# Hotel delivery robot

**Who needs it and why**
- A company runs delivery robots in hotels and repairs them itself. Night staff lose time carrying food, drinks and parcels to rooms.
- The robot is a self-driving cabinet on wheels with closed cargo space and powered doors. Staff load it and enter a room number. It takes the lift, opens for the guest and returns to charge.

**Volume**
- 4,000 a year.

**Cargo**
- Two compartments, each for 10 kg and a box 300 wide, 270 deep and 250 mm high.
- Up to four separate orders a trip; a guest opens only his own.
- A 200 ml drink spilt inside must not reach drives or electronics.

**Size and travel**
- At most 520 mm wide, 620 deep and 1,200 high; at most 55 kg empty.
- Turns round in a 700 mm corridor.
- 0.7 m/s fully loaded, on carpet and tile.
- Ramps of 5 degrees, sills of 10 mm, lift gaps of 30 mm.

**Energy**
- 48 V, like the operator's other machines.
- 10 hours' work on a charge, at an average draw of 55 W.
- Recharges within 8 hours, without staff.

**Safety**
- Sees people, table edges and stairs before it reaches them.
- A stop button halts wheels and doors without software.
- A moving door presses with at most 10 N at its closing edge. Elsewhere, no gap that narrows as a door moves may admit an 8 mm finger.
- A locked door withstands a 150 N pull at its edge.

**Repair**
- A technician changes the battery, a drive wheel or a door drive on site with hand tools, leaving the cargo compartments in place.

## Design

**What the corridor and the lift ask**

Two 300 mm boxes side by side exceed the 520 mm width, so the cargo levels are stacked. I take 48 kg empty and 68 kg loaded, or 667 N.

A steered base with a 350 mm wheelbase and 45 degrees of lock has its turning centre 350 mm from its middle. Its outer side then runs at about 350 + 230 = 580 mm radius, a circle of 1,160 mm. Two separately driven wheels turn the robot on the spot. Their axle lies 24 mm ahead of the body's middle, and the rear corner sweeps about 314 mm, a circle near 630 mm. That fits the 700 mm corridor.

**Keeping the drive wheels on the floor**

Four castors steady the tall body. On a rigid base they would lift the drive wheels at the foot of a ramp. The front castors touch 128 mm ahead of the axle and the rear ones 226 mm behind. At 5 degrees the front rises 128 × tan 5° = 11 mm, and the drive wheels hang 11 × 226/354 = 7 mm clear.

So each drive wheel shares a rocker with a front castor. The pivot is 61 mm ahead of the wheel and 67 mm behind the castor's contact. On that ramp the rocker turns 3.9 degrees against the body, and its stop is at 6. A 10 mm ridge under the wheel needs about 5.5 of the 8.5 degrees available the other way. A light spring damper adds load to the wheel.

The rockers are bent 3 mm steel channels on one 12 mm shaft through both chassis walls. The castors are 65 mm across and sink only 3.7 mm into a 30 mm gap.

**Torque at the wheels**

On 5 degrees the slope takes 667 × sin 5° = 58 N, and rolling at 2 per cent takes 13 N. At a radius of 82.5 mm that is 5.9 N m, or 2.9 N m a wheel. A hub motor with a 165 mm tyre gives 6 N m rated and 12 peak. At 93 rpm it runs at 0.8 m/s.

An in-line gear motor 120 mm long would reach from the tyre's inner face at 162 mm to 42 mm from the middle, into the 100 mm wide battery. The hub motor leaves that low, central place free. Its 16 mm axle is clamped under the rocker by four M6 screws, so a wheel comes off downward.

**Ten hours from one pack**

55 W for 10 hours is 550 Wh. A 48 V, 12 Ah pack would hold 576 Wh, or 10.5 hours, and fall short once it had lost about 5 per cent. So I take 15 Ah, or 720 Wh: a fifth down, it still gives 720 × 0.8/55 = 10.5 hours. Its 39 cells of 5 Ah, 22 mm across and 70 mm high, stand in four rows in a case of 100 × 250 × 75 mm. They weigh about 2.7 of the pack's 3.8 kg.

Two contacts under the tail charge it at 3.5 A, of which the waiting robot may use 1 A. So 15 Ah takes 15/(3.5 − 1) = 6 hours plus the final taper.

**Four leaves rather than two**

A full-width door would swing more than 400 mm into the corridor. Half-width leaves reach about 238 mm from their hinges and also separate the orders. A removable divider splits each level.

The leaves turn 100 degrees on upright 8 mm shafts. Only 29 mm lies between liner and skin, and a gearbox that covers 46 × 32 mm with its shaft upright does not fit there. All four motors therefore lie on the middle deck, behind a black band between the door levels. Equal 12 mm cranks and levers, joined by links, turn each shaft one to one.

The foam seal is 3 mm high and takes at most 0.2 N m; at 6 mm it would take about 0.4. So low a strip could fold, so the shut doors press it in by only 0.8 mm. Whether that seals all round is to be tested. The motors give 1 N m, but a clutch slips at 0.6. That is at most 0.6/0.213 = 2.8 N along the path of the closing edge, near the top of an upper leaf. Sideways between two leaves, on a 74 mm arm, it is 0.6/0.074 = 8.1 N, where a clutch of 2 N m would allow 27 N. A door that yields to a hand cannot also be the lock, so a sprung 8 mm bolt drops into a ledge in each leaf. A 150 N pull on an upper leaf puts 150 × 235/166 = 212 N on the bolt, which is rated at 300.

Behind each leaf's rear edge, a curved wall on the side panel follows the swing with about 2.5 mm of gap.

**A frame beside the cabins**

Four aluminium posts, 14 mm deep, stand between liners and skin. They join a 3 mm steel lower deck to 2 mm aluminium middle and top decks. The door shafts and motors overhang the front posts, so a steel bearer and a hat-shaped keel stiffen the middle deck. I estimate 0.7 mm of sag with all the load on the sill, against 1.2 mm of room over the levers. That needs a test.

**Crumbs, steam and spilt drinks**

Each cabin is a one-piece liner with rounded corners, closed in front by a sill with a 12 mm lip and a foam gasket. Sealed ducts join it to its own rear vents, and a 40 mm fan draws steam out without passing it over the electronics.

**Seeing table edges and stairs**

The lidar looks through a slot under the doors, over 270 degrees. Two stereo cameras look up at 45 degrees for table edges. Ultrasonic rangers cover the front, and a head camera dips 20 degrees to the floor. Four cliff sensors look down through the corner lenses, the front pair about 245 mm ahead of the front castors. At an estimated 2.3 m/s², stopping from 0.8 m/s takes 0.8²/(2 × 2.3) = 0.14 m.

**Processes at 4,000 a year**

The crowned shells repay injection moulds. The white shells are 3 mm PC-ABS; skirts, liners and sills are ABS. Walls stay even, bosses are drafted, and each piece has one main pull. Holes across the pull are drilled in jigs.

Chassis sheets are laser-cut and bent, which suits this volume and allows changes without press tools. Thin sheets carry clinch nuts. Door arms, levers and cranks number 16,000 to 32,000 a year and are sintered, the levers and cranks with D bores. Posts are sawn from an extrusion. Motors, castors, dampers, bearings, locks, sensors, computers and battery are bought.

**Wires that cross moving parts**

The base's harnesses rise through the lidar's blind sector, and the trunk climbs the back frame. Wheel leads enter the chassis near the rocker pivot, where they move least. The stop button has two closed contacts. One opens the wheel supply and the door relay; the other blocks the wheel drivers. Either stops the wheels, but only the first stops the doors.

**Building it, and opening it again**

The order is chassis, rockers, battery, sensors, decks with door drives, side shells and doors, head, liners from behind, back frame with boards, then the outer covers. For service the pack and wheels come out below, so the robot must be raised. With the doors open, four screws free the black band and upper sill and bare the door drives. The liners stay in.

**Check against the brief**

- Volume: met by the chosen processes.
- Box: met, with 390 mm of width for 300 and 300 mm of height for 250. The upper level is tightest, with about 300 mm of depth for 270; the divider must be out.
- 10 kg a level: deck sag to be tested.
- Four orders: met for things wider than 32 mm. One divider for both levels would end about 50 mm short of the lower doors, and small things, or a hand, could pass round it. So each level has its own, which reaches over the sill's lip to 5 to 8 mm behind the leaves. A notch about 11 mm wide and 13 mm high stays open behind the lip, and so do the gap over each divider, its ten air holes of 12 mm and its grip hole of 32 mm. Fingers and small things can pass there, so smaller orders are missed. Smaller openings have to be worked out, or the operator asked whether small things may travel in a box wider than that.
- Spill: the gasket is to be tested on the level. Met going down a 5 degree ramp. A 6 mm lip would hold at most 390 × 6²/(2 tan 5°) = 80,000 mm³ there, or 80 ml. The 12 mm lip holds 320 ml by the same sum, or about 250 ml with the sill's rounded front corners; the divider's notch lets the drink spread to both halves. The dividers end 12.5 mm below the ceiling, to lift out over the lip. Missed in a hard stop: 2.3 m/s² acts like a slope of 2.3/9.81 = 0.23, where the lip holds at most 390 × 12²/(2 × 0.23) = 120,000 mm³, or 120 ml. A higher lip, or a gutter that leads the drink clear of drives and electronics, has to be worked out.
- Size: met, 459 × 549 × 1,081 mm against 520 × 620 × 1,200. Mass: met, 48 kg against 55; to be checked again with wheel brakes and ballast.
- Turning: met, about 630 mm against 700.
- Speed: met, 0.8 m/s against 0.7. On carpet too: the rated pull is 2 × 6/0.0825 = 145 N, or 22 per cent of the loaded weight. Ramp: met, with 2.9 of 6 N m a wheel and 3.9 of 6 degrees of rocker travel.
- Sill: the travel suffices. From rest I estimate a needed grip of 0.44 for the front castors, but drive wheels set against the sill need √(82.5² − 72.5²)/72.5 = 0.54. That is to be tested; if the tyres slip, a grippier tread or a run-up must be worked out. Gap: to be tested.
- 48 V: met. Ten hours: met, with 13 hours from a new pack and 10.5 from one that is a fifth down. The 55 W draw is to be tested, with the current that holds the wheel brakes open.
- Recharge: about 6.5 hours expected with a charger of 3.5 A; to be tested. At 3 A it would take 8, which leaves nothing to spare. Without staff: not shown until there is a dock to meet the contacts.
- Sensing: to be tested. The contact strips lead the shells by only about 2 mm and cushion nothing, so the other sensors must stop the robot. A cushion as deep as the 0.14 m stop would make the robot 549 + 140 = 689 mm deep, over the 620 allowed.
- Stop button: to be tested on the level. Missed on a ramp, where the shorted motor windings only slow the robot. Both drive wheels need brakes that spring shut when the button cuts their current; room for them in the hubs is to be checked.
- Door force: met by the sums, at most 2.8 N along the closing edge's path and 8.1 N sideways between two leaves; to be tested. Within 60 mm of the hinge a leaf can still press with more than 10 N. Shutting is to be tested with the bolts drawn, and again with the folding guards in place.
- Finger gap: missed over the top 50 mm of the upper doors, where the skin draws in and there is no curved wall. Missed too on the inner side of the hinges, where the angle between an open leaf and the sill closes. A fixed piece must replace those 50 mm, with the upper locks and their ledges set lower, and folding guards must cover the inner angle. The guards' room beside a 300 mm box is to be checked.
- Locked door: met for the bolt; the plastic ledge is to be tested.
- Repair: met for pack and wheels, with the robot raised. For a door drive the liners stay in, but the upper sill, the front of that compartment's floor, comes out. Whether the operator allows that is still to be asked; if not, the drives need another way out.

Two more hazards stay open. There is no parking brake, so until the wheel brakes are in, a robot that is switched off must stand on the level. Those brakes need a hand release, or staff cannot push it aside. And a steady push of about 41 N at the stop button, by estimate, lifts the rear castors of the empty robot. A pivot further forward would raise that figure but take load off the drive wheels. The button must face up, over the rear castors, and ballast against other pushes has to be worked out.

**Loose on ramps, hard on fingers**

The wheel brakes with their hand release, the fixed piece over the upper doors with its lower locks, the folding guards, the upward stop button, the ballast, the higher lip or gutter, the dividers' smaller openings (unless boxes are allowed) and the dock have still to be worked out. The model that follows doesn't have them yet, and all of them hold up its release.

design.py (build123d, millimetres) builds the pieces and their assembly, and ends with product, the parts list, where each made piece names the folder of its shop programs. Its other words: bodies: what moves as one, the first standing still; joins: how the copies of a body hold; joints: a tree, each at 0 in the pose drawn; stops: copies that meet at the end of a range; loops: pins that close a linkage; rolls: how it runs on the floor; springs: their two ends; order: each copy with the way it comes from, and how far; show: about six seconds of the product at work; along: threaded on before the wire is fixed; carries: the load of its use; yearly: how many are made in a year; spec: the ratings, loads, sizes and flows of such a product; drives: what moves each axis; tools: tool points with their payload; harnesses: wires and cables with their ends, holds and runs, cut to length. Part 1 of 5:

FILE: design.py
"""Hotel delivery robot: differential drive on two rockers, two cabins, four powered doors."""
import math
from collections import namedtuple
from functools import cache

from build123d import *
from build123d.topology import SkipClean


X, Y, Z = Vector(1, 0, 0), Vector(0, 1, 0), Vector(0, 0, 1)
SIDES = (1, -1)  # the robot's left is +x
BASE = (Align.CENTER, Align.CENTER, Align.MIN)
HANG = (Align.CENTER, Align.CENTER, Align.MAX)

# ---------------------------------------------------------------- outside sizes
WALL = 3  # of all shells
SEAM = 0.8  # between fixed shells
DOOR_GAP, SWING_GAP = 3, 5.5  # round the doors, and behind their rear edges, which swing inward
# The body's sections, from the floor up: front y and z, rear y and z, half width, fullness of the front and the rear corners.
HULL = [(-267, 20, 267, 20, 223, 3.3, 3.3), (-270, 95, 270, 95, 225, 3.3, 3.3), (-273, 170, 273, 170, 227, 3.3, 3.3),
        (-273, 250, 271, 250, 228, 3.3, 3.2),
        (-266, 340, 270, 340, 229.5, 3.25, 3.2), (-256, 450, 266, 450, 229.5, 3.2, 3.2), (-246, 560, 261, 560, 229.5, 3.2, 3.3),
        (-235, 670, 254, 670, 229.5, 3.2, 3.4),
        (-226, 760, 247, 760, 229.4, 3.2, 3.5), (-219, 820, 241, 820, 229.3, 3.2, 3.6), (-214, 856, 237, 858, 228.5, 3.2, 3.6),
        (-207, 885, 226, 898, 221, 3.25, 3.7),
        (-201, 905, 200, 950, 209, 3.5, 3.9), (-195, 920, 168, 1010, 201, 3.6, 4.1), (-190, 932, 141, 1058, 197, 3.6, 4.2),
        (-182, 947, 114, 1078, 192, 3.6, 4.2),
        (-168, 965, 82, 1082.5, 185, 3.6, 4.1)]
GLASS_TILT, GLASS_W, GLASS_L, GLASS_T, GLASS_N = 26, 346, 230, 2, (3.6, 4.1)
GLASS = Plane((0, -50, 1027), X, Z.rotate(Axis.X, GLASS_TILT))  # the screen's outer face
GLASS_RIM = 3
HEAD_SEAM, LIGHT_TOP, LIGHT_FOOT = -24, -51, -75  # measured from the glass
RIM_Y = 45  # where the side panels meet the head rim
CROWN_Y, CROWN_D = 80, 44
SKIRT_Z, SKIRT_TOP, SKIRT_JOINT = 38, 95, 158
LENS_X, LENS_TOP, LENS_PULL = 130, 107, -42
BUMPER_Z, BUMPER_H, BUMPER_OUT, BUMPER_LEAD_Z, RIDGE_OUT = 50, 18, 6, 62, 3.5
SLOT_Z, SLOT_TOP, SLOT_END, SLOT_TIP, SLOT_SLOPE = 229, 250, 47, -162, 1.5
SLOT_SEAM = 217  # in the slot's floor, between base cover and side panels
SCOOP_X, SCOOP_Z, HUMP_X, HUMP_Z = (58, 138, 178), 184, 18, 211
RANGER_X, RANGER_PITCH, RANGER_Z, RANGER_D = 110, 25, 157, 16
LIDAR_Y, LIDAR_NOTCH = -200, 62
LOWER_DOOR, UPPER_DOOR, PANEL_SEAM = (250, 572), (597, 943), 586
DOOR_EDGE = [(-126, 220), (-114, 420), (-103, 600), (-94, 740), (-89, 800), (-91, 845), (-106, 885), (-121, 925), (-126, 950)]  # y, z
BEVEL_W, BEVEL_DEEP, DOOR_EASE, DOOR_BROW = 21, 6, (-11, 2), (1.8, 3)
NECK_EDGE = [(300, 848), (120, 848), (45, 848), (12, 850), (-18, 876), (-50, 914), (-65, 945), (-55, 968)]  # y, z: the recess's lower edge
NECK_LEAN, NECK_Y, NECK_Z, NECK_HALF, NECK_N = 17, 150, 1005, 179, 4.5
SLIT_W, SLIT_FOOT_W, SLIT_H = 170, 136, 20
STOP_RECESS_D, STOP_SEAT_Y, STOP_HOLE = 50, 139, 16.5
GRILLE_PITCH, GRILLE_D, GRILLE_R, GRILLE_Z, SPEAKER_X = 7.5, 3, 33, 961, 101
DIMPLE_R, DIMPLE_DEPTH = 1.6, 0.9
VENT_X, VENT_Z, VENT_PITCH, VENT_SLOT = 124, (531, 782), 3.6, 1.7
REAR_SEAM = (198.6, 192)  # where side and rear panels meet, in plan
REAR_SCREW_X, REAR_SCREW_Z = 173, (355, 572)
HATCH_Z, HATCH_W, NICK_W, NICK_H = 383, 91, 18, 4.5  # the nick above the hatch takes a fingernail
STEREO_X, STEREO_Y, STEREO_Z, STEREO_WINDOW = 65, -248, 200, (30, 9)
SKIRT_SCREW_X, SKIRT_SCREW_Y, SKIRT_SCREW_Z = 62, 119, 78

# ---------------------------------------------------------------- inside sizes
PLATE_Z, PLATE_T, SHEET = 45, 3, 2
SUPPORT_Z, LOWER_DECK, MIDDLE_DECK, TOP_DECK = 188, 254, 584.5, 921  # undersides
DECK_TOP = (LOWER_DECK + PLATE_T, MIDDLE_DECK + SHEET)
END_TAB_Y, SIDE_TAB_X = 254, 212  # outer faces of the base plate's tabs
POST_X, POST_Y, POST_W, POST_DEEP, POST_WEB, POST_TOP = 213, (-58, 76), 40, 14, 5, 815
CABIN_W, CABIN_H, CABIN_FLOOR, CABIN_MOUTH, CABIN_BACK, LINER_T = 390, 300, (266, 615), -78, 156, 2.5
PANEL_SCREW_Z = [[floor + z for z in (48, 170)] for floor in CABIN_FLOOR]  # reached from the cabins, through plugged holes
PANEL_REST_Z = 560  # two plain bosses rest the lower panels' tops on the posts
BACK_Y, BACK_STANDOFF = 176, 30
PANEL_SEAT = BACK_Y + SHEET + BACK_STANDOFF
NECK_SCREW = (110, 832)
DUCT_X, DUCT_Z, DUCT_OFFSET = 120, 216, 43  # the ducts' middle, above the cabin's floor; their stacks stand above it in the lower cabin, below it in the upper
VENT_COLLAR_Y, VENT_COLLAR_W, VENT_COLLAR_T = 218, 45, 1.3
SPEAKER_Y, SPEAKER_Z, SPEAKER_PITCH, SPEAKER_TAB = 138, 956, 42, (30, 130, 1004)  # the tabs: from x, to x, top
PEG_W, PEG_H, PEG_RIB, PEG_PLAY, NECK_PEG, BASE_PEG = 6, 14, 1.6, 0.6, (45, 989), (150, 237)  # pegs that hold the far ends of two covers: x, z
WEB_AT, WEB_WAY = Vector(108, -22), 43
WEB_SLOT = (BASE_PEG[0] - WEB_AT.X) / math.cos(math.radians(WEB_WAY))
REAR_TOP, TONGUE_X, TONGUE_Y, TONGUE_W, TONGUE_H = NECK_EDGE[0][1] - 5, (50, 140), 196, 20, 7.5
LOCK_AT, LOCK_CASE, LOCK_PITCH = (Vector(30, -220, DECK_TOP[1]), Vector(42, -166, TOP_DECK + SHEET)), (26, 14, 24), 18
BOLT_D, BOLT_OUT, BOLT_STROKE, BOLT_GUIDE, BOLT_COLLAR = 8, 25, 8, 11, (10, 2)
STRIKE_DROP, STRIKE_T, STRIKE_R, STRIKE_HOLE = 21.5, 2, 10, 10  # the ledge on each door that the bolt drops into
GLOW, GLOW_SEAT, GLOW_SCREW = (44, 8, 3), -6.5, 12  # the lamp behind each corner lens
HINGE = (Vector(200, -141), Vector(201, -119))  # lower and upper left door
DOOR_SWING, DOOR_PULL = 100, -25
JAMB_T, JAMB_GAP, JAMB_LAP, JAMB_GROOVE, JAMB_Z = 1.8, 2.5, 3, 4.5, ((259, 571), (598, 890))
ARM_Z, ARM_H, ARM_FACE, ARM_T, ARM_HOLES = ((298, 530), (646, 800)), 14, -3, 5, (18, 40)  # the upper sill draws out under the arms
SILL_SCREWS = [(58, -200), (138, -186)]
HEAD_SCREWS, HEAD_PLATE = (110, 97), -17  # on the glass's plane, and below it
LAP, LAP_T, GLUE_GAP = 10, 2, 0.15  # a bonded cover's lip behind its neighbour
TAB_END = 8  # from a screw tab's hole to its end
GATE_W = 60  # of the tongues by which the base cover and the upper rear panel are filled
# Steel straps tie the head rim to the neck, behind the light band: each one's upper screw, and the two below it.
RIM_STRAPS, STRAP_HOLES = [Vector(s * x, y, z) for s in SIDES for x, y, z in ((70, 111.5, 1065.5), (150, 99, 1058))], (0, 41, 55)
DISPLAY = (268, 168, 5.5)  # 11.6 inch module
BOND_W, BOND_T = 9, 0.8  # the bed of elastic polyurethane adhesive under the glass, round the display
BOSS_D, PILOT_D, SMALL_BOSS_D, SMALL_PILOT_D, DRAFT = 8.4, 3.3, 6, 2.3, 1  # for 4.2 and 2.9 thread-forming screws
CLEAR = {3: 3.4, 4: 4.5, 5: 5.5, 6: 6.6}


# ---------------------------------------------------------------- curves and plain solids
def blend(rows, t):
    """The smooth curve that a table of rows steers, at t from 0 to the last row's number."""
    k = min(int(t), len(rows) - 2)
    u = t - k
    rows = [[2 * a - b for a, b in zip(rows[0], rows[1])], *rows, [2 * a - b for a, b in zip(rows[-1], rows[-2])]]
    weights = ((1 - u) ** 3, 3 * u**3 - 6 * u * u + 4, -3 * u**3 + 3 * u * u + 3 * u + 1, u**3)
    return [sum(w * v for w, v in zip(weights, column)) / 6 for column in zip(*rows[k:k + 4])]


def steps(a, b, count):
    return [a + (b - a) * k / count for k in range(count + 1)]


def root(rising, low, high):
    for _ in range(26):
        mid = (low + high) / 2
        low, high = (low, mid) if rising(mid) > 0 else (mid, high)
    return mid


def ease(a, b, v):
    u = min(max((v - a) / (b - a), 0), 1)
    return u * u * (3 - 2 * u)


def soft_min(a, b, radius):
    return min(a, b) - max(radius - abs(a - b), 0) ** 3 / (6 * radius * radius)


def polar(r, degrees):
    return Vector(r * math.cos(math.radians(degrees)), r * math.sin(math.radians(degrees)))


def oval(front, rear, count=48):
    """Points round a unit square with crowned sides and corners of the given fullness, from the middle of its front."""
    ways = [polar(1, 360 * k / count - 90) for k in range(count)]
    return [w / (abs(w.X) ** n + abs(w.Y) ** n) ** (1 / n) for w in ways for n in [rear if w.Y > 0 else front]]


def loop(points):
    return Wire([Edge.make_spline(points, periodic=True, parameters=list(range(len(points) + 1)))])


def skin(grid, inset=0.0, roofed=False):
    """A smooth solid through rings of points, or the room that lies a wall's thickness inside it."""
    rings = []
    for k, ring in enumerate(grid):
        flat = (ring[len(ring) // 3] - ring[0]).cross(ring[2 * len(ring) // 3] - ring[0])
        ups = [b - a for a, b in zip(grid[k - 1], grid[k + 1])] if 0 < k < len(grid) - 1 else [flat] * len(ring)
        rings.append([p - (ring[(i + 1) % len(ring)] - ring[i - 1]).cross(up).normalized() * inset for i, (p, up) in enumerate(zip(ring, ups))])
    if roofed:
        rings[-1] = [p - Z * inset for p in grid[-1]]
    return Solid.make_loft([loop(r) for r in rings])


def block(x=(-400, 400), y=(-400, 400), z=(0, 1200), on=Plane.XY):
    (x0, x1), (y0, y1), (z0, z1) = sorted(x), sorted(y), sorted(z)
    return Solid.make_box(x1 - x0, y1 - y0, z1 - z0, Plane(on.from_local_coords((x0, y0, z0)), on.x_dir, on.z_dir))


def rod(at, way, d, length, draft=0.0):
    """A pin from a point along a direction; with draft it widens on its way."""
    on = Plane(Vector(at), z_dir=Vector(way))
    return Solid.make_cone(d / 2, d / 2 + length * math.tan(math.radians(draft)), length, on) if draft else Solid.make_cylinder(d / 2, length, on)


def outline(corners, on=Plane.XY):
    """A closed wire through corners (u, v) or (u, v, radius)."""
    points, marks = [Vector(*c[:2]) for c in corners], []
    for k, (p, c) in enumerate(zip(points, corners)):
        a, b = (points[k - 1] - p).normalized(), (points[(k + 1) % len(points)] - p).normalized()
        if len(c) > 2 and c[2]:
            half = math.acos(a.dot(b)) / 2
            marks.append([p + a * (c[2] / math.tan(half)), p + (a + b).normalized() * (c[2] / math.sin(half) - c[2]),
                          p + b * (c[2] / math.tan(half))])
        else:
            marks.append([p])
    edges = []
    for here, there in zip(marks, marks[1:] + marks[:1]):
        here, there = [on.from_local_coords(p) for p in here], on.from_local_coords(there[0])
        edges += [Edge.make_three_point_arc(*here)] if len(here) > 1 else []
        edges += [Edge.make_line(here[-1], there)] if (here[-1] - there).length > 1e-6 else []
    return Wire(edges)


def both_sides(half):
    """A symmetric list of corners from its half at +x."""
    return [*half, *[(-c[0], *c[1:]) for c in half[::-1] if c[0]]]


def prism(corners, on, start, end):
    return Solid.extrude(Face(outline(corners, on.offset(start))), on.z_dir * (end - start))


def across(curve, corners, x=(-300, 300)):
    """A prism along x whose outline is a spline through (y, z) points, closed by straight lines."""
    curve, corners = [Vector(x[0], *p) for p in curve], [Vector(x[0], *p) for p in corners]
    path = [curve[-1], *corners, curve[0]]
    return Solid.extrude(Face(Wire([Edge.make_spline(curve), *(Edge.make_line(a, b) for a, b in zip(path, path[1:]))])), X * (x[1] - x[0]))


def one(shape):
    """The main solid that a cut leaves."""
    return max(shape.solids(), key=lambda s: s.volume) if len(shape.solids()) > 1 else shape.solids()[0]


def reach(solid, at, way):
    """How far it is from a point to a solid's surface."""
    return min(d for p, _ in solid.find_intersection_points(Axis(at, way)) if (d := (p - Vector(at)).dot(Vector(way))) > 0)


# ---------------------------------------------------------------- the skin
@cache
def hull_rows():
    front, rear = (GLASS.from_local_coords((0, s * (GLASS_L / 2 + GLASS_RIM))) for s in (-1, 1))
    return [*HULL, (front.Y, front.Z, rear.Y, rear.Z, GLASS_W / 2 + GLASS_RIM, *GLASS_N)]


@cache
def hull_row(t):
    return blend(hull_rows(), t)


def hull_ring(t, count=48, inset=0.0):
    y0, z0, y1, z1, half, *n = hull_row(t)
    middle, along = Vector(0, y0 + y1, z0 + z1) / 2, Vector(0, y1 - y0, z1 - z0) / 2
    return [middle + X * (half - inset) * p.X + along * (1 - inset / along.length) * p.Y for p in oval(*n, count)]


@cache
def station(y, z):
    """Which section of the body passes through this point of the side view."""
    def above(t):
        y0, z0, y1, z1 = hull_row(t)[:4]
        return z0 + (z1 - z0) * (y - y0) / (y1 - y0) - z
    return root(above, 0, len(HULL))


def half_width(y, z):
    y0, _, y1, _, half, front, rear = hull_row(station(y, z))
    n = rear if 2 * y > y0 + y1 else front
    return half * (1 - abs((2 * y - y0 - y1) / (y1 - y0)) ** n) ** (1 / n)


@cache
def door_edge(z):
    return blend(DOOR_EDGE, root(lambda t: blend(DOOR_EDGE, t)[1] - z, 0, len(DOOR_EDGE) - 1))[0]


@cache
def lower_hull(inset=0.0):
    return skin([hull_ring(t) for t in steps(0, 6.6, 11)], inset)


@cache
def upper_hull(inset=0.0):
    return skin([hull_ring(t) for t in steps(5.8, len(HULL), 32)], inset)


@cache
def back_hull(inset=0.0):
    return skin([hull_ring(t) for t in steps(5.8, 10.2, 11)], inset)


def neck_section(y, z):
    """Half width and depth of the neck's wall, which narrows toward the top and, for draft, toward the back."""
    drop = NECK_Z - z
    return NECK_HALF + 0.12 * drop - 0.018 * (y - 60), NECK_Y + 20 + drop * math.tan(math.radians(NECK_LEAN))


@cache
def neck_grid():
    """The body with the recess round the neck sunk into it: shoulder, wall and overhang."""
    top = [GLASS.from_local_coords((0, v, LIGHT_TOP)) for v in (-5, 60, 330)]
    rows = [*NECK_EDGE, *[(p.Y, p.Z) for p in top]]
    edge = [complex(*blend(rows, t)) for t in steps(0, len(rows) - 1, 60)]

    def inside(p):
        spots = [((complex(p.Y, p.Z) - a) / (b - a), abs(b - a)) for a, b in zip(edge, edge[1:])]
        return min((math.copysign(abs(q - min(max(q.real, 0), 1)) * size, -q.imag) for q, size in spots), key=abs)

    def beyond_wall(p):
        half, deep = neck_section(p.Y, p.Z)
        return (abs(p.X) / half) ** NECK_N + (max(p.Y + 20, 0) / deep) ** NECK_N - 1

    grid = []
    for t in steps(8.9, 15.3, 34):
        ring = hull_ring(t, 104)
        ways = [(Vector(0, ring[26].Y, ring[26].Z) - p).normalized() for p in ring]
        walls = [root(lambda d: -beyond_wall(p + way * d), -30, 90) for p, way in zip(ring, ways)]
        grid.append([p - way * soft_min(-soft_min(1.15 * inside(p), max(wall, 8), 12 + 18 * ease(960, 890, p.Z)), 14, 10)
                     for p, way, wall in zip(ring, ways, walls)])
    return grid


@cache
def neck_hull(inset=0.0):
    return skin(neck_grid(), inset)


def slot_floor(y):
    return SLOT_Z + (y - SLOT_END) * math.tan(math.radians(SLOT_SLOPE))


@cache
def base_hull(inset=0.0):
    """The base: its wall rolls over into the floor of the lidar slot, which has two scoops and a hump between them."""
    def top(x, y):
        scoop = ease(HUMP_X, SCOOP_X[0], abs(x)) * ease(SCOOP_X[2], SCOOP_X[1], abs(x)) * ease(-212, -275, y - (x / 33) ** 2)
        level = slot_floor(y) - (slot_floor(-270) - HUMP_Z) * ease(-225, -275, y) * ease(SCOOP_X[1], SCOOP_X[0], abs(x))
        return level + (SCOOP_Z - level) * scoop

    def point(p, depth, drop):
        edge = top(p.X * 227, p.Y * 273)
        z = edge - drop - (edge - 200) * ease(10, 130, drop)
        y0, _, _, _, half, *_ = hull_row(station(0, z))
        x, y = (half - depth) * p.X * (1 + 0.04 * ease(-0.4, 0.9, p.Y)), (-y0 - depth) * p.Y
        return Vector(x, y, z + (top(x, y) - edge) * ease(12, 0, drop) + max(depth - 55, 0) ** 2 / 700)

    plan = oval(*HULL[0][5:], 144)
    profile = [(0, 130), (0, 95), (0, 66), (0, 43), (0, 26), (0, 15), (0, 8), (1, 2.5), (6, 0), (13, 0), (22, 0), (33, 0), (46, 0), (61, 0), (78, 0),
               (97, 0)]
    grid = [[point(p, *blend(profile, t)) for p in plan[72:] + plan[:72]] for t in steps(0, len(profile) - 1, 30)]
    return one(skin(grid, inset, roofed=True).cut(block((-170, 170), (-215, 215), (0, 30), Plane((0, 0, slot_floor(0) + 0.5 - inset), X,
                                                                                                 Z.rotate(Axis.X, SLOT_SLOPE)))))


def bevel_depth(z):
    return BEVEL_DEEP * (1 - 1.2 * ease(850, 985, z))


def bevel(inset=0.0):
    """What the bevel takes off the left side panels, along the doors' rear edge."""
    sections = []
    for z in (236, 320, 410, 500, 590, 670, 735, 780, 815, 842, 866, 888, 908, 926, 943, 958, 972):
        y, deep = door_edge(z), bevel_depth(z)
        crest, foot = Vector(half_width(y + BEVEL_W, z) - inset + 9 * ease(915, 985, z), y + BEVEL_W,
                             z), Vector(half_width(y, z) - deep - inset / 4 + 4 * ease(943, 972, z), y, z)
        back, front = crest + (crest - foot) * 0.8, foot + (foot - crest) * 0.2
        sections.append(Wire.make_polygon([front, Vector(260, front.Y - 20, z), Vector(260, back.Y + 10, z), back]))
    return Solid.make_loft(sections)


def chamfer_lift(z):
    return 3.5 * ease(835, 915, z)


def door_chamfer():
    """What eases the left doors' rear edge."""
    sections = []
    for z in (236, 320, 410, 500, 590, 670, 735, 780, 815, 842, 866, 888, 908):
        y, lift = door_edge(z), chamfer_lift(z)
        crest, foot = Vector(half_width(y + DOOR_EASE[0], z) + lift, y + DOOR_EASE[0], z), Vector(half_width(y, z) - DOOR_EASE[1] + lift, y, z)
        front, back = crest + (crest - foot) * 0.6, foot + (foot - crest) * 0.2
        sections.append(Wire.make_polygon([front, Vector(260, front.Y - 20, z), Vector(260, back.Y + 10, z), back]))
    return Solid.make_loft(sections)


# ---------------------------------------------------------------- mouldings
# A moulding is what its outside encloses, less its dents, less the room behind its wall, within its trim, with its bosses, less its holes.
# Its frame has z along the pull of the mould, and is the piece's own origin.
Form = namedtuple("Form", "frame outside room trim bosses dents holes pins", defaults=((), (), (), ()))


def pocket(form):
    """The wall's hidden side, with its edges and bosses."""
    with BuildPart() as hidden:
        add(form.trim)
        add(form.room, mode=Mode.SUBTRACT)
        if form.bosses:
            add(form.bosses)
        if form.holes:
            add(form.holes, mode=Mode.SUBTRACT)
    return hidden.part


def pierced(shape, form):
    """Cuts a field of small holes, whose faces stay apart from the large ones round it."""
    if not form.pins:
        return shape
    box = Compound(list(form.pins)).bounding_box()
    field = block(*[(low - 2, high + 2) for low, high in zip(box.min - Y * 5, box.max + Y * 5)])
    with SkipClean():
        faces = [*one(one(shape & field).cut(*form.pins)).faces(), *one(shape.cut(field)).faces()]
    return Solid(Shell([f for f in faces if f.geom_type != GeomType.PLANE or field.shell().distance_to(f.center()) > 1e-4]))


def moulded(form):
    hidden = pocket(form)
    with BuildPart() as shell:
        add(form.outside)
        add(hidden, mode=Mode.INTERSECT)
        if form.dents:
            add(form.dents, mode=Mode.SUBTRACT)
    with BuildPart() as piece:
        add(pierced(one(shell.part), form).moved(form.frame.location.inverse()), clean=False)
    return piece.part


def other_hand(part):
    with BuildPart() as piece:
        add(part.mirror(Plane.YZ))
    return piece.part


def common(*solids):
    shape = solids[0]
    for other in solids[1:]:
        shape = one(shape & other)
    return shape


def screw_bosses(surface, seats, way, d=BOSS_D, pilot=PILOT_D):
    """Bosses from their seats to the wall, and their pilot holes."""
    lengths = [reach(surface, seat, way) for seat in seats]
    return ([rod(seat, way, d, length + 6, 0.6) for seat, length in zip(seats, lengths)],
            [rod(Vector(seat) - way, way, pilot + 0.1, length - 1.6, -0.5) for seat, length in zip(seats, lengths)])


def tab(x, y, z, edge_z, way, hole=CLEAR[4], width=20):
    """A screw tab that hangs below a shell's lower edge, set back from the skin: its ledge and plate, and the relief and hole in front of it."""
    on = Plane((x, y, 0), Y * way, X * way)
    body = common(prism([(0, z - TAB_END), (70, z - TAB_END), (70, edge_z + 3.4), (0, edge_z + 2.2)], on, -width, width),
                  prism(both_sides([(width / 2, -way), (width / 2 + 1, 71 * way)]), Plane((x, y, z)), -10, 40))
    relief = [outline([(-w, z - 10 - drop), (w, z - 10 - drop), (w, edge_z - 0.6 + rise), (-w, edge_z - 0.6 + rise)],
                      Plane((x, y + way * d, 0), X, -Y))
              for w, d, drop, rise in ((width / 2 + 1, 2.5, 0, 0), (width / 2 + 3, 72, 2, 0.75))]
    return body, [Solid.make_loft(relief), rod((x, y - way, z), Y * way, hole, 5)]


def sunk_screw(seat, way):
    """A well for a screw head, with its floor on the seat: the cup, then the well and the hole."""
    return rod(seat, way, 13, 60, DRAFT), [rod(Vector(seat) + way * 2.5, way, 8.6, 60, 0.6), rod(Vector(seat) - way, way, CLEAR[4], 5)]


def lapped(form, rays, way, depth=LAP, t=LAP_T, gap=GLUE_GAP):
    """Adds a lip that runs on from an edge, set back behind the neighbouring shell. The rays meet the wall along that edge."""
    edge, ahead = ([p + way * w + out * reach(form.room, p + way * w, out) for p, out in rays] for w in (0, LAP))
    normals = [(b - a).cross(way).normalized() for a, b in zip(edge[:1] + edge, edge[1:] + edge[-1:])]
    normals = [n * math.copysign(1, n.dot(out)) for n, (_, out) in zip(normals, rays)]

    def strip(span, offsets, longer, draft):
        ends = [a + (a - b).normalized() * longer for a, b in (edge[:2], edge[:-3:-1])]
        corners = [(span[k] + (2 * k - 1) * draft * offsets[j], offsets[j]) for k, j in ((0, 0), (1, 0), (1, 1), (0, 1))]
        return Solid.make_loft([Wire.make_polygon([start + way * w + n * (d + (q - p).dot(n) * w / LAP) for w, d in corners])
                                for start, p, q, n in zip([ends[0], *edge[1:-1], ends[1]], edge, ahead, normals)])

    return form._replace(bosses=[*form.bosses, strip((-t - 0.5, depth), (-gap - t, 1), 0, 0)],
                         dents=[*form.dents, strip((0, depth + 1), (-gap, 12), 1, 0.02)])


def gate_tongue(form, edge_z, tip_z):
    """A tongue in the middle of a shell's lower edge, as thick as the wall."""
    z = edge_z + GLUE_GAP
    return lapped(form, [(Vector(x, 0, z), form.frame.z_dir) for x in steps(-GATE_W / 2, GATE_W / 2, 3)], -Z, z - tip_z, WALL, SEAM)


def blade(tip, length, w, h, lead=0):
    """A drafted rib that runs along y from its tip into the wall; the lead eases its tip."""
    rings = [(0, -lead), (2 * lead, 0), (abs(length) + 8, 0.01 * (abs(length) + 8))][not lead:]
    return Solid.make_loft([outline(both_sides([(max(w / 2 + g, 0.7), s * max(h / 2 + g, 0.7)) for s in (-1, 1)]), Plane(tip + Y * math.copysign(y, length), -X, Y))
                            for y, g in rings], ruled=True)


def peg(tip, length):
    """A cross-shaped peg with a lead-in."""
    return [blade(tip, length, PEG_RIB, PEG_H, 1.5), blade(tip + Y * math.copysign(0.5, length), length, PEG_W, PEG_RIB, 1.5)]


def behind_doors(gap, x=(-300, 300)):
    """All that lies behind the doors' rear edge."""
    return across([(door_edge(z) + gap, z) for z in (222, 320, 420, 520, 620, 700, 760, 800, 830, 855, 875, 895, 915, 932, 948)],
                  [(400, 948), (400, 222)], x)


def head_zone(gap):
    """All that lies above the head cover's seam."""
    far, near, knee = (GLASS.from_local_coords((0, v, HEAD_SEAM - gap)) for v in (300, -50, -88))
    foot = UPPER_DOOR[1] + 2 - gap
    return prism([(far.Y, far.Z), (far.Y, 1300), (-300, 1300), (-300, foot), (door_edge(foot) + gap, foot), (knee.Y + gap, knee.Z + gap / 2, 45)],
                 Plane.YZ, -310, 310)


def rear_zone(gap, z):
    x, y = REAR_SEAM[0] + gap, REAR_SEAM[1]
    return prism(both_sides([(x - 3, y - 60), (x + 6, y + 120)]), Plane.XY, *z)


def base_zone(gap):
    return prism([(-400, 60), (-SKIRT_JOINT + gap, 60), (-SKIRT_JOINT + gap, 114), (-125 + gap, 170, 60), (-125 + gap, 240), (-400, 240)], Plane.YZ,
                 -310, 310)


def lens_zone(gap):
    corners = [(LENS_X - 10 - 2 * gap, SKIRT_TOP - 3), (290, SKIRT_TOP - 3), (290, LENS_TOP + gap), (LENS_X + 6 - gap, LENS_TOP + gap),
               (LENS_X - 10 - 2 * gap, SKIRT_TOP + 2 + gap)]
    zone = prism(corners, Plane.XZ, SKIRT_JOINT + 1 - gap, 290)
    return zone if gap else one(zone.cut(block(z=(0, 50), on=Plane((175, -220, LENS_TOP - 0.15), z_dir=Z - polar(0.01, LENS_PULL)))))


def four_ways(solid):
    return [solid, solid.mirror(Plane.YZ), solid.mirror(Plane.XZ), solid.rotate(Axis.Z, 180)]


def slit_outline(gap, top):
    return both_sides([(SLIT_FOOT_W / 2 - gap / 2, UPPER_DOOR[1] - SLIT_H + gap, 14), (SLIT_W / 2 - gap * 1.3 + (top - UPPER_DOOR[1]) * 0.85, top)])


def neck_recess(gap, x):
    """What the neck shell and the light band take out of the body's skin."""
    return one(block(x, (-100, 270), (838, 1095)).cut(block(z=(HEAD_SEAM - 6, 200), on=GLASS), neck_hull(WALL + gap)))


def hinge_frame(level, z=0):
    """On a left door's axis, with z along the door's pull and y up."""
    return Plane(HINGE[level] + Z * z, polar(1, DOOR_PULL + 90), polar(1, DOOR_PULL))


def plan_ring(z, inset, at=None):
    """The body's outline at a height, set in, from the middle of its back; drawn at that height or another."""
    ring = [Vector(p.X, p.Y, z if at is None else at) for p in hull_ring(station(0, z), inset=inset)]
    return loop(ring[len(ring) // 2:] + ring[:len(ring) // 2])


def plan_solid(z, *rings):
    """A drafted solid on the body's outline at z, through (inset, height) pairs."""
    return Solid.make_loft([plan_ring(z, inset, at) for inset, at in rings], ruled=True)


def strike(level):
    """The ledge inside a left door that takes the lock's bolt. It thickens along the pull."""
    on = Plane(LOCK_AT[level] - Z * STRIKE_DROP, polar(1, DOOR_PULL), Z)
    plan = prism([(-STRIKE_R, STRIKE_R, STRIKE_R), (120, STRIKE_R + 2.5), (120, -70), (4, -70)], on, -5, 5)
    return common(plan, prism(both_sides([(STRIKE_T / 2, -STRIKE_R - 1), (STRIKE_T / 2 + 1.2, 121)]), Plane(on.origin, Z, on.y_dir), -80, 20))


def strike_hole(level):
    """Where the drill enters the ledge, in the door's own frame."""
    return door_form(level).frame.to_local_coords(LOCK_AT[level] - Z * (STRIKE_DROP - STRIKE_T))


def door_brow():
    """What chamfers the lower doors' top edge."""
    top, (deep, high) = LOWER_DOOR[1], DOOR_BROW
    return one(block((0, 260), (-300, -100), (top - 1.5 * high, top + 0.5)).cut(plan_solid(top, (-deep, top - 2 * high), (2 * deep, top + high))))


@cache
def door_form(level):
    hull, frame = (lower_hull, upper_hull)[level], hinge_frame(level, (LOWER_DOOR, UPPER_DOOR)[level][0])
    trim = block((DOOR_GAP / 2, 260), (-300, -60), (LOWER_DOOR, UPPER_DOOR)[level]).cut(behind_doors(-DOOR_GAP / 2), prism(slit_outline(0, UPPER_DOOR[1] + 5), Plane.XZ, 120, 300))
    seats = [hinge_frame(level, z).from_local_coords((-q, 0, ARM_FACE)) for z in ARM_Z[level] for q in ARM_HOLES]
    bosses, pilots = screw_bosses(hull(), seats, frame.z_dir)
    ribs = [prism([(-0.7, ARM_FACE + 1), (0.7, ARM_FACE + 1), (1.1, 35), (-1.1, 35)], Plane(HINGE[level] + Z * z, Z, frame.x_dir), -ARM_HOLES[1] + 3,
                  -ARM_HOLES[0] - 3) for z in ARM_Z[level]]
    return Form(frame, hull(), hull(WALL), one(trim), [*bosses, *ribs, strike(level)], [door_chamfer()] + ([] if level else [door_brow()]), pilots)


def door_leaf(level):
    with BuildPart() as leaf:
        add(moulded(door_form(level)))
        add(rod(strike_hole(level), -Y, STRIKE_HOLE, 2 * STRIKE_T), mode=Mode.SUBTRACT)
    return leaf.part


@cache
def make_lower_left_door():
    return door_leaf(0)


def make_lower_right_door():
    return other_hand(make_lower_left_door())


@cache
def make_upper_left_door():
    return door_leaf(1)


def make_upper_right_door():
    return other_hand(make_upper_left_door())


def jamb_sections(level, beyond=0):
    """At each height: the hinge, the radius that clears the door's rear edge, the bearing where the jamb ends, and where it meets the panel's lip."""
    low, high = JAMB_Z[level]
    for z in steps(low - beyond, high + beyond, (6, 14)[level]):
        y, hinge = door_edge(z), HINGE[level] + Z * z
        edge = Vector(half_width(y, z) - max(DOOR_EASE[1] - chamfer_lift(z), 0), y - DOOR_GAP / 2, z) - hinge
        lip = Vector(half_width(y, z) - bevel_depth(z) + 0.2, y - DOOR_GAP / 2 + SWING_GAP + 0.3, z)
        yield hinge, edge.length + JAMB_GAP, math.degrees(math.atan2(edge.Y, edge.X) + JAMB_LAP / edge.length) + DOOR_SWING, lip


def jamb(level):
    """A curved wall inside a left panel's front edge, concentric with the hinge. The door's rear edge keeps the same narrow gap to it over the
    whole swing, so that no finger gets in. A narrow groove cores its root out"""
    rings = []
    for hinge, r, end, lip in jamb_sections(level):
        near, far = ([hinge + polar(radius, a) for a in steps(90, end, 2)] for radius in (r, r + JAMB_T))
        lead = Edge.make_tangent_arc(near[0], X, lip)
        brink = lead @ root(lambda t: (lead @ t).X - lip.X + soft_min(JAMB_GROOVE, (lip.X - hinge.X) / 3, 2), 0, 1)
        groove = [brink, *[Vector(x, near[0].Y + 0.5, lip.Z) for x in (brink.X + 0.1, lip.X - 0.15)], lip]
        root_line = [*groove, lip + X * 7, Vector(lip.X + 7, far[0].Y + 0.35, lip.Z), far[0]]
        rings.append(Wire([Edge.make_tangent_arc(near[0], X, brink), *Wire.make_polygon(root_line, close=False).edges(),
                           Edge.make_three_point_arc(*far), Edge.make_line(far[2], near[2]), Edge.make_three_point_arc(*near[::-1])]))
    return Solid.make_loft(rings)


@cache
def side_form(level):
    hull = (lower_hull, upper_hull)[level]
    bosses, pilots = screw_bosses(hull(), [(POST_X, y, z) for y in POST_Y for z in PANEL_SCREW_Z[level]], X)
    if level:
        trim = behind_doors(SWING_GAP - DOOR_GAP / 2, (150, 255)).fuse(block((150, 255), (-120.5, RIM_Y - SEAM / 2), (947, 1100)))
        trim = trim.cut(block(z=(0, PANEL_SEAM + SEAM / 2)), head_zone(SEAM), rear_zone(SEAM / 2, (500, 1000)))
        dents = [bevel(), neck_recess(0.4, (120, 270))]
    else:
        trim = behind_doors(SWING_GAP - DOOR_GAP / 2, (150, 255)).fuse(block((150, 255), (-170, 400), (SKIRT_TOP + SEAM, 230)))
        slot = prism([(-200, slot_floor(-200)), (SLOT_END, SLOT_Z, 2), (SLOT_END, SLOT_TOP, 2), (-200, SLOT_TOP)], Plane.YZ, 100, 300)
        trim = trim.cut(block(z=(PANEL_SEAM - SEAM / 2, 1200)), slot, base_zone(SEAM / 2), rear_zone(SEAM / 2, (0, 700)),
                        lens_zone(0.5).mirror(Plane.XZ))
        tabs = [tab(s * SKIRT_SCREW_Y, SIDE_TAB_X, SKIRT_SCREW_Z, SKIRT_TOP + SEAM, 1) for s in SIDES]
        rests, cores = screw_bosses(hull(), [(POST_X, y, PANEL_REST_Z) for y in POST_Y], X)
        bosses += rests + [body.rotate(Axis.Z, -90) for body, _ in tabs]
        pilots += cores
        dents = [bevel(), *[cut.rotate(Axis.Z, -90) for _, cuts in tabs for cut in cuts]]
        bosses += [Solid.make_loft([outline(corners(grow), Plane.YZ.offset(x)) for x, grow in ((SLOT_SEAM + 0.4, 0), (SLOT_SEAM + 14, 0.18))])
                   for corners in (
            lambda g: [(-122 - g, slot_floor(-122) - 2.2 - g), (SLOT_END + 1, SLOT_Z - 2.2 - g), (SLOT_END + 1, SLOT_Z - 0.25 + g),
                       (-122 - g, slot_floor(-122) - 0.25 + g)],
            lambda g: [(SLOT_END + 0.25 - g, SLOT_Z - 3 - g), (SLOT_END + 2.2 + g, SLOT_Z - 3 - g), (SLOT_END + 2.2 + g, SLOT_TOP + 3 + g),
                       (SLOT_END + 0.25 - g, SLOT_TOP + 3 + g)])]  # line the slot
    return Form(Plane((POST_X, 0, PANEL_SEAM), Y, X), hull(), one(hull(WALL).cut(bevel(WALL))), one(trim), [*bosses, jamb(level)], dents, pilots)


@cache
def make_lower_left_panel():
    return moulded(side_form(0))


def make_lower_right_panel():
    return other_hand(make_lower_left_panel())


@cache
def make_upper_left_panel():
    return moulded(side_form(1))


def make_upper_right_panel():
    return other_hand(make_upper_left_panel())


def vents(z):
    """Two chevrons of slots, which point outward."""
    slots = []
    for side in SIDES:
        for row in range(-4, 5):
            x, height = VENT_X - 2 * abs(row), z + row * VENT_PITCH
            slots += [block((side * (x + a), side * (x + b)), (214, 300), (height - VENT_SLOT / 2, height + VENT_SLOT / 2))
                      for a, b in ((-10, -3), (0, 17 + abs(row) - row * row / 5))]
    return slots


def vent_collar(x, z):
    """A rib round a vent's inner side, which meets the air duct's seal"""
    def tube(half, r, draft, start):
        return Solid.make_loft([outline(both_sides([(half + g, s * (half + g), r + g) for s in (-1, 1)]), Plane((x, VENT_COLLAR_Y + d, z), -X, Y))
                                for d in (start, 45 - start) for g in [draft * d]], ruled=True)
    return one(tube(VENT_COLLAR_W / 2 + VENT_COLLAR_T, 6 + VENT_COLLAR_T, 0.01, 0).cut(tube(VENT_COLLAR_W / 2, 6, -0.01, -1)))


def hatch_zone(gap, y):
    rim = loop([Vector(p.X * (HATCH_W / 2 + gap), y, HATCH_Z + p.Y * (HATCH_W / 2 + gap)) for p in oval(3.6, 3.6, 32)])
    return Solid.extrude(Face(rim), Y * 60)


def tongue(x):
    """A tab that stands up behind the upper rear panel's top edge and hooks into the back frame, with the relief over its ledge."""
    body, (relief, _) = tab(x, TONGUE_Y, REAR_TOP + 8 - TONGUE_H, REAR_TOP, 1, width=TONGUE_W)
    edge = Plane.XY.offset(REAR_TOP)
    return body.mirror(edge), [relief.mirror(edge)]


@cache
def rear_form(level, runner=0):
    hull, bosses, dents = (lower_hull, back_hull)[level], [], vents(VENT_Z[level])
    if level:
        trim = rear_zone(-SEAM / 2, (PANEL_SEAM + SEAM / 2, REAR_TOP))
        fixings = [tab(s * REAR_SCREW_X, PANEL_SEAT, REAR_SCREW_Z[1], PANEL_SEAM + SEAM / 2, 1, width=14) for s in SIDES]
        fixings += [tongue(s * x) for s in SIDES for x in TONGUE_X]
    else:
        trim = one(rear_zone(-SEAM / 2, (SKIRT_TOP + SEAM, PANEL_SEAM - SEAM / 2)).cut(*four_ways(lens_zone(0.5))[2:]))
        fixings = [tab(s * SKIRT_SCREW_X, END_TAB_Y, SKIRT_SCREW_Z, SKIRT_TOP + SEAM, 1) for s in SIDES]
        fixings += [sunk_screw((s * REAR_SCREW_X, PANEL_SEAT + 2.5 * k, z), Y) for s in SIDES for k, z in enumerate(REAR_SCREW_Z)]
        nick = prism(both_sides([(NICK_W / 2, -3), (NICK_W / 2, NICK_H, 2.5)]), Plane((0, 256, HATCH_Z + HATCH_W / 2), X, -Y), -58, 0)
        dents.append(one(hatch_zone(0.6, 255).fuse(nick)))
    for boss, cuts in fixings:
        bosses.append(boss)
        dents += cuts
    bosses += [vent_collar(s * DUCT_X, CABIN_FLOOR[level] + DUCT_Z + SIDES[level] * DUCT_OFFSET) for s in SIDES]
    form = Form(Plane((0, PANEL_SEAT, PANEL_SEAM), -X, Y), hull(), hull(WALL), trim, bosses, dents)
    return gate_tongue(form, PANEL_SEAM + SEAM / 2, REAR_SCREW_Z[1] - TAB_END - runner) if level else form


def make_lower_rear_panel():
    return moulded(rear_form(0))


def make_upper_rear_panel():
    return moulded(rear_form(1))


SERVICE_Y, MAGNET_X, MAGNET_D, MAGNET_H = 252, 30, 6, 3  # the steel face that the hatch's magnets hold on
MAGNET_SEAT, HATCH_FOOT = MAGNET_D + 0.1, HATCH_Z - HATCH_W / 2 + 0.1
MAGNETS = [(x, SERVICE_Y, HATCH_Z + z) for x in (-MAGNET_X, MAGNET_X) for z in (-MAGNET_X, MAGNET_X)]


@cache
def hatch_form():
    seats = [rod(Vector(p) - Y, Y, MAGNET_SEAT, MAGNET_H + 1) for p in MAGNETS] + [rod(p, Y, 5, 13.5, -DRAFT) for p in MAGNETS]
    return Form(Plane((0, SERVICE_Y, HATCH_Z), -X, Y), lower_hull(), lower_hull(WALL), one(hatch_zone(0, 240).cut(block(z=(0, HATCH_FOOT)))),
                [rod(p, Y, 9, 30, DRAFT) for p in MAGNETS], holes=seats)


def make_hatch():
    return moulded(hatch_form())


def neck_wall(x, z):
    half, deep = neck_section(NECK_Y, z)
    return deep * (1 - (abs(x) / half) ** NECK_N) ** (1 / NECK_N) - 20


def grille():
    """Through holes before each loudspeaker, and between them a field of blind dimples, which dips under the stop button."""
    pins = []
    for column in range(-19, 20):
        for row in range(-4, 5):
            x, z = column * GRILLE_PITCH, GRILLE_Z + row * GRILLE_PITCH
            if math.hypot(abs(x) - SPEAKER_X, z - GRILLE_Z) < GRILLE_R:
                pins.append(rod((x, neck_wall(x, z) - 6, z), Y, GRILLE_D, 9))
            elif abs(x) < SPEAKER_X and row < max(2, abs(column) - 6):
                pins.append(Solid.make_sphere(DIMPLE_R, Plane((x, neck_wall(x, z) + DIMPLE_R - DIMPLE_DEPTH, z), Y, X)))
    return pins


@cache
def neck_outside():
    return common(neck_hull(), block(y=(-100, 300)), upper_hull())


@cache
def neck_form():
    seat = Vector(0, STOP_SEAT_Y, NECK_Z)
    recess = [rod(seat, Y, STOP_RECESS_D - 6, 30, 14), rod(seat - Y * 5, Y, STOP_HOLE, 8)]
    bosses, dents = [rod(seat - Y * 2.5, Y, STOP_RECESS_D - 2, 30, 14)], recess
    for side in SIDES:
        boss, cuts = tab(side * NECK_SCREW[0], PANEL_SEAT, NECK_SCREW[1], NECK_EDGE[0][1] - 3.2, 1)
        # Beside the stop button a peg enters the top deck, and its shoulders pass a blow on to the frame
        foot = Vector(side * NECK_PEG[0], SPEAKER_Y, NECK_PEG[1])
        deep = reach(neck_hull(WALL), foot, Y)
        bosses += [boss, *peg(foot - Y * 7, deep + 7), blade(foot, deep, PEG_RIB + 0.4, PEG_H + 10)]
        dents += cuts
    trim = one(block((-250, 250), (-90, 290), (836, 1100)).cut(block(z=(LIGHT_FOOT, 200), on=GLASS)))
    posts, pilots = screw_bosses(neck_hull(WALL), [p - Z * drop for p in RIM_STRAPS for drop in STRAP_HOLES[1:]], Y)
    return Form(Plane(seat, -X, Y), neck_outside(), neck_hull(WALL), trim, bosses + posts, dents, pilots, grille())


def make_neck_shell():
    return moulded(neck_form())


LIGHT_LIP_END = -10  # along the glass
LIGHT_GATE = Plane((48, 134.2, 1060.1), -X, Y.rotate(Axis.X, GLASS_TILT - 1))  # a small flat where the sprue is cut off


@cache
def light_form():
    """A lip runs round inside the neck's top edge, notched for the stop button and the rim straps."""
    outside = common(neck_outside(), block(z=(LIGHT_FOOT + 0.05, 200), on=GLASS), block(z=(-400, 0), on=LIGHT_GATE))
    rays = [*[(Vector(0, v), X) for v in steps(LIGHT_LIP_END, 50, 2)], *[(Vector(0, 80), polar(1, a)) for a in (0, 9, 17, 25, 33, 42, 54, 76)]]
    seam = GLASS.offset(LIGHT_FOOT)
    edge, tip = ([p + way * reach(neck_hull(WALL), seam.from_local_coords(p + Z * w), seam.from_local_coords(way) - seam.origin) for p, way in rays]
                 for w in (0, -LAP))
    edge, tip = ([3 * line[0] - 2 * line[1], *line] for line in (edge, tip))  # the lip's outer face runs on to the parting

    def within(inset, *levels):
        rings = []
        for w in levels:
            line = [Vector(*c) for c in both_sides([tuple(p + (p - q) * (w / LAP) + Z * w) for p, q in zip(edge, tip)])]
            line = [seam.from_local_coords(p + Z.cross(b - a).normalized() * inset) for p, a, b in zip(line, line[:1] + line, line[1:] + line[-1:])]
            rings.append(Wire([Edge.make_spline(line), Edge.make_line(line[-1], line[0])]))
        return Solid.make_loft(rings, ruled=True)

    notches = [block((x - half, x + half), z=(-2 * LAP, 2), on=seam) for x, half in ((0, 20), *[(p.X, BOSS_D - 2) for p in RIM_STRAPS])]
    lip = within(GLUE_GAP, -LAP, 1).cut(*notches)
    root_strip = one(block((-220, 220), (LIGHT_LIP_END + 2, 220), (-LAP - 0.5, LAP_T), seam).cut(within(GLUE_GAP + LAP_T, -LAP - 1, LAP_T + 1)))
    return Form(LIGHT_GATE, one(outside.fuse(*lip.solids())), neck_hull(WALL), block((-250, 250), (-90, 290), (-100, HEAD_SEAM - 8), GLASS), [root_strip])


def make_light_band():
    return moulded(light_form())


@cache
def rim_form():
    trim = common(block(z=(LIGHT_FOOT, HEAD_SEAM - SEAM), on=GLASS), block(y=(RIM_Y + SEAM / 2, 300)))
    return Form(Plane((0, RIM_Y, NECK_Z), -X, Y), upper_hull(), upper_hull(WALL), trim, [rod(p, Y, BOSS_D, 26, 0.6) for p in RIM_STRAPS],
                [neck_recess(0.05, (-270, 270))], [rod(p - Y, Y, PILOT_D + 0.1, 12.3, -0.5) for p in RIM_STRAPS])


def make_head_rim():
    return moulded(rim_form())


def glass_rim(grow, w):
    return loop([GLASS.from_local_coords((p.X * (GLASS_W / 2 + grow), p.Y * (GLASS_L / 2 + grow), w)) for p in oval(*GLASS_N)])


@cache
def crown():
    return Vector(0, CROWN_Y, 1000 + reach(upper_hull(), (0.1, CROWN_Y, 1000), Z))


def crown_seat(gap):
    """The crown window's tapered seat, which draws along the head cover's pull."""
    return Solid.make_loft([Wire.make_circle(CROWN_D / 2 + gap + 0.015 * w, Plane(crown() + GLASS.z_dir * w, X, Z)) for w in (-13, 7)])


HEAD_VENT = GLASS.from_local_coords((0, -100, -3))  # lets the air out from under the glass


@cache
def head_form():
    seats = [GLASS.from_local_coords((s * HEAD_SCREWS[0], t * HEAD_SCREWS[1], HEAD_PLATE)) for s in SIDES for t in SIDES]
    ledge = -GLASS_T - 0.05
    recess = Solid.make_loft([glass_rim(0.3, ledge), glass_rim(0.4, 1)])
    opening = prism(both_sides([(DISPLAY[0] / 2 + 2, -DISPLAY[1] / 2 - 2, 3), (DISPLAY[0] / 2 + 2, DISPLAY[1] / 2 + 2, 3)]), GLASS, -8, 0.5)
    bed = window(*[(-half, half) for size in DISPLAY[:2] for half in [size / 2 + 2 + BOND_W]], 3 + BOND_W, GLASS, (-GLASS_T - BOND_T, 0))
    room = one(upper_hull(WALL).cut(block(z=(ledge - 2.8, 50), on=GLASS)))
    return Form(GLASS, upper_hull(), room, head_zone(0), [rod(p, GLASS.z_dir, BOSS_D, 14, DRAFT) for p in seats], [recess, opening, bed, crown_seat(0.09)],
                [rod(p - GLASS.z_dir, GLASS.z_dir, PILOT_D + 0.1, 13.5, -0.5) for p in seats] + [rod(HEAD_VENT - GLASS.z_dir * 4, GLASS.z_dir, 6, 8)])


def make_head_cover():
    return moulded(head_form())


@cache
def crown_form():
    return Form(Plane(crown(), X, GLASS.z_dir), upper_hull(), upper_hull(WALL), crown_seat(0))


def make_crown_window():
    return moulded(crown_form())


@cache
def slit_form():
    trim = Solid.make_loft([outline(slit_outline(1.5 + taper, UPPER_DOOR[1] + 2.15 - taper), Plane.XZ.offset(y))
                            for y, taper in ((165, 0.45), (200, 0))])
    form = Form(Plane((0, -180, UPPER_DOOR[1]), X, -Y), upper_hull(), upper_hull(WALL), trim)
    return lapped(form, [(Vector(x, 0, UPPER_DOOR[1] + 1.8), -Y) for x in steps(6 - SLIT_W / 2, SLIT_W / 2 - 6, 7)], Z, gap=0.05)


def make_camera_window():
    return moulded(slit_form())


def stereo_seat(side, gap):
    w, h = (v / 2 + gap for v in STEREO_WINDOW)
    return Solid.make_loft([outline(both_sides([(w + t, -h - t, h + t - 0.5), (w + t, h + t, h + t - 0.5)]),
                                    Plane((side * STEREO_X, y, STEREO_Z), X, -Y)) for y, t in ((-222, -0.19), (-262, 0.19))])


def blind_wedge(inset, z):
    """The lidar's blind sector, whose two walls close the slot at the back."""
    slope = (SLOT_END - 3 - SLOT_TIP) / SLOT_SEAM
    return prism(both_sides([(0, SLOT_TIP + inset * 1.36, 25 - inset), (260, SLOT_TIP + inset * 1.36 + 260 * slope), (260, 120)]), Plane.XY, *z)

@cache
def base_form(runner=0):
    top = SLOT_TOP - 1  # passes under the doors
    wings = prism(both_sides([(SLOT_SEAM, -135), (SLOT_SEAM - 1.9, SLOT_END)]), Plane.XY, 212, top)
    trim = one(base_zone(-SEAM / 2).cut(block(z=(0, SKIRT_TOP + SEAM)), *four_ways(lens_zone(0.7))[:2]).fuse(wings, block((-60, 60), (-170, -130), (212, top))))
    dents = [stereo_seat(s, 0.09) for s in SIDES] + [rod((s * (RANGER_X + k * RANGER_PITCH / 2), -250, RANGER_Z), -Y, RANGER_D + 0.15, 30)
                                                     for s in SIDES for k in SIDES]
    bosses = []
    for side in SIDES:
        boss, cuts = tab(side * SKIRT_SCREW_X, -END_TAB_Y, SKIRT_SCREW_Z, SKIRT_TOP + SEAM, -1)
        tip = Vector(side * BASE_PEG[0], (WEB_AT + polar(WEB_SLOT, WEB_WAY)).Y + 12, BASE_PEG[1])  # through a pedestal web
        bosses += [boss, *peg(tip, -reach(blind_wedge(WALL, (205, top)), tip, -Y))]
        dents += cuts
    outside, room = (one(base_hull(t).fuse(blind_wedge(t, (205, LOWER_DECK + 6 + t)))) for t in (0, WALL))
    form = Form(Plane((0, -END_TAB_Y, SKIRT_TOP), X, -Y), outside, room, trim, bosses, dents, [lidar_notch()])
    return gate_tongue(form, SKIRT_TOP + SEAM, SKIRT_SCREW_Z - TAB_END - runner)


def lidar_notch():
    half = LIDAR_NOTCH / 2  # open behind the lidar, so that the cover draws off forward
    return prism(both_sides([(half, LIDAR_Y - half, half - 1), (half + 2, -110)]), Plane.XY, 205, 300)


def make_base_cover():
    return moulded(base_form())


@cache
def stereo_window_form():
    return Form(Plane((STEREO_X, STEREO_Y, STEREO_Z), X, -Y), base_hull(), base_hull(WALL), stereo_seat(1, 0))


@cache
def make_left_stereo_window():
    return moulded(stereo_window_form())


def make_right_stereo_window():
    return other_hand(make_left_stereo_window())


@cache
def end_skirt_form():
    wells = [sunk_screw((s * SKIRT_SCREW_X, -END_TAB_Y - 2.5, SKIRT_SCREW_Z), -Y) for s in SIDES]
    joint = -SKIRT_JOINT - SEAM / 2
    trim = prism([(-300, SKIRT_Z - 0.4), (joint, SKIRT_Z + 1.2), (joint, SKIRT_TOP - 1.2), (-300, SKIRT_TOP + 0.4)], Plane.YZ, -300, 300)
    lead = block((-5, 5), (-290, -255), (BUMPER_LEAD_Z - 4, BUMPER_LEAD_Z + 4))
    return Form(Plane((0, -END_TAB_Y, SKIRT_Z), X, -Y), lower_hull(), lower_hull(WALL), trim, [w[0] for w in wells], [c for w in wells for c in w[1]],
                [lead])


def make_end_skirt():
    return moulded(end_skirt_form())


def rub_ridge(inset):
    """The bead that carries the bumpers' line along the sides."""
    low, high = BUMPER_Z + inset / 3, BUMPER_Z + BUMPER_H - inset / 3
    return plan_solid((low + high) / 2, (inset + 1, low - 1), (inset - RIDGE_OUT, low + 4), (inset - RIDGE_OUT, high - 4), (inset + 1, high + 1))


@cache
def side_skirt_form():
    wells = [sunk_screw((SIDE_TAB_X + 2.5, s * SKIRT_SCREW_Y, SKIRT_SCREW_Z), X) for s in SIDES]
    trim = block((150, 300), (SEAM / 2 - SKIRT_JOINT, SKIRT_JOINT - SEAM / 2), (SKIRT_Z, SKIRT_TOP))
    outside, room = (one(lower_hull(t).fuse(rub_ridge(t))) for t in (0, WALL))
    return Form(Plane((SIDE_TAB_X, 0, SKIRT_Z), Y, X), outside, room, trim, [w[0] for w in wells], [c for w in wells for c in w[1]])


def make_side_skirt():
    return moulded(side_skirt_form())


LENS = Plane((175, -220, SKIRT_TOP), polar(1, LENS_PULL + 90), polar(1, LENS_PULL))
GLOW_AT = LENS.from_local_coords((0, (LENS_TOP - SKIRT_TOP) / 2, GLOW_SEAT))


@cache
def lens_form():
    bosses, pilots = screw_bosses(lower_hull(), [GLOW_AT + LENS.x_dir * (s * GLOW_SCREW) for s in SIDES], LENS.z_dir, SMALL_BOSS_D, SMALL_PILOT_D)
    form = Form(LENS, lower_hull(), lower_hull(WALL), one(lens_zone(0).cut(end_skirt_form().trim)), bosses, holes=pilots)
    return lapped(form, [(LENS.from_local_coords((u, -0.3 - u / 120, -40)), LENS.z_dir) for u in steps(-20, 58, 6)], -Z)


@cache
def make_left_corner_lens():
    return moulded(lens_form())


def make_right_corner_lens():
    return other_hand(make_left_corner_lens())


# ---------------------------------------------------------------- cabins
LINER_DRAFT, LINER_R, LINER_FOOT, RUNNER_X = 0.7, (36, 100, 26), 9, (37, 120)  # radii: floor corners, ceiling corners, back
LINER_REAR = CABIN_BACK + LINER_T
LINER_SCREWS = [(s * 158, z) for s in SIDES for z in (60, 200)]  # x, and height above the cabin's floor
# Each cabin breathes room air through its own two vents, sealed from the electronics: the fan draws 4 m3/h out on the left, so that no steam
# leaves by the gaps.
FAN_S, FAN_T, FAN_P, FAN_HOLE, FAN_BORE, FITTING_Y = 40, 10, 32, 3.5, 37.4, LINER_REAR + 8
FAN_FL, FAN_HUB, FAN_BLADES, FAN_ARMS, FAN_ARM, FAN_WIRE = 5, 21, 7, 3, 2, 1.2
FAN_SCREWS = [(s * FAN_P / 2, FAN_P / 2) for s in SIDES]
DUCT_Y, DUCT_W, DUCT_R, DUCT_T, DUCT_SCREW, DUCT_SEAL_T, DUCT_SQUEEZE = LINER_REAR + 2, 54, 10, 2, 15, 12, 1.5
DUCT_L, DUCT_GROOVE = VENT_COLLAR_Y - DUCT_SEAL_T + DUCT_SQUEEZE - DUCT_Y, 2.8
LAMP_Z, LAMP_SCREW_X, LAMP_SLOT = 252, 84, (16, 70, 8)
DIVIDER_T, DIVIDER_FRONT, DIVIDER_MAGNET = 3, (-249, -218), (CABIN_BACK - 6, 165)
# The dividers' front edges, close behind the shut doors: y at the top, knees (y, height above the floor), y over the sill's lip.
DIVIDER_NOSE = ((-238, [], -262), (-193, [(-211, 201)], -231))
LINER_GATE = Vector(9, LINER_REAR - 1, CABIN_FLOOR[0] + DIVIDER_MAGNET[1])  # the divider switch covers it
SILL_LIP, SILL_GUIDE, SILL_INSET, GEARBOX = 12, 3, 8, (46, 32, 25)
# The sills' props: x, y, height above the deck. The upper sill rests on the doors' gearboxes, and so draws out forward over the motors.
SILL_PROPS = ([(0, -140, 0), (30, -88, 0), (130, -88, 0)], [(0, -140, 0), (0, -88, 0), (78, -88, GEARBOX[2]), (158, -103, GEARBOX[2])])
SEAL_T, SEAL_SQUEEZE, DRIVER_HOLE, PLUG_HEAD = 3, 0.8, 12, 15.5
GASKET_T, GASKET_W, GASKET_SQUEEZE, GASKET_HALF = 4, 3.4, 1.1, 182
SILL_END = CABIN_MOUTH - GASKET_T + GASKET_SQUEEZE
BAND_Z, BAND_T, BAND_FLOOR = (574.5, 595.5), 2, 568.5


def liner_tub(grow, start):
    """The cabin's room, grown by a wall."""
    low, high, half = CABIN_FLOOR[0], CABIN_FLOOR[0] + CABIN_H, CABIN_W / 2
    g = grow + (CABIN_MOUTH - start) * math.tan(math.radians(LINER_DRAFT))
    mouth = Face(outline(both_sides([(half + g, low - g, LINER_R[0] + g), (half + g, high + g, LINER_R[1] + g)]), Plane((0, start, 0), -X, Y)))
    with BuildPart() as tub:
        extrude(mouth, CABIN_BACK + grow - start, dir=Y, taper=LINER_DRAFT)
        fillet(tub.faces().sort_by(Axis.Y)[-1].edges(), LINER_R[2] + grow)
    return tub.solid()
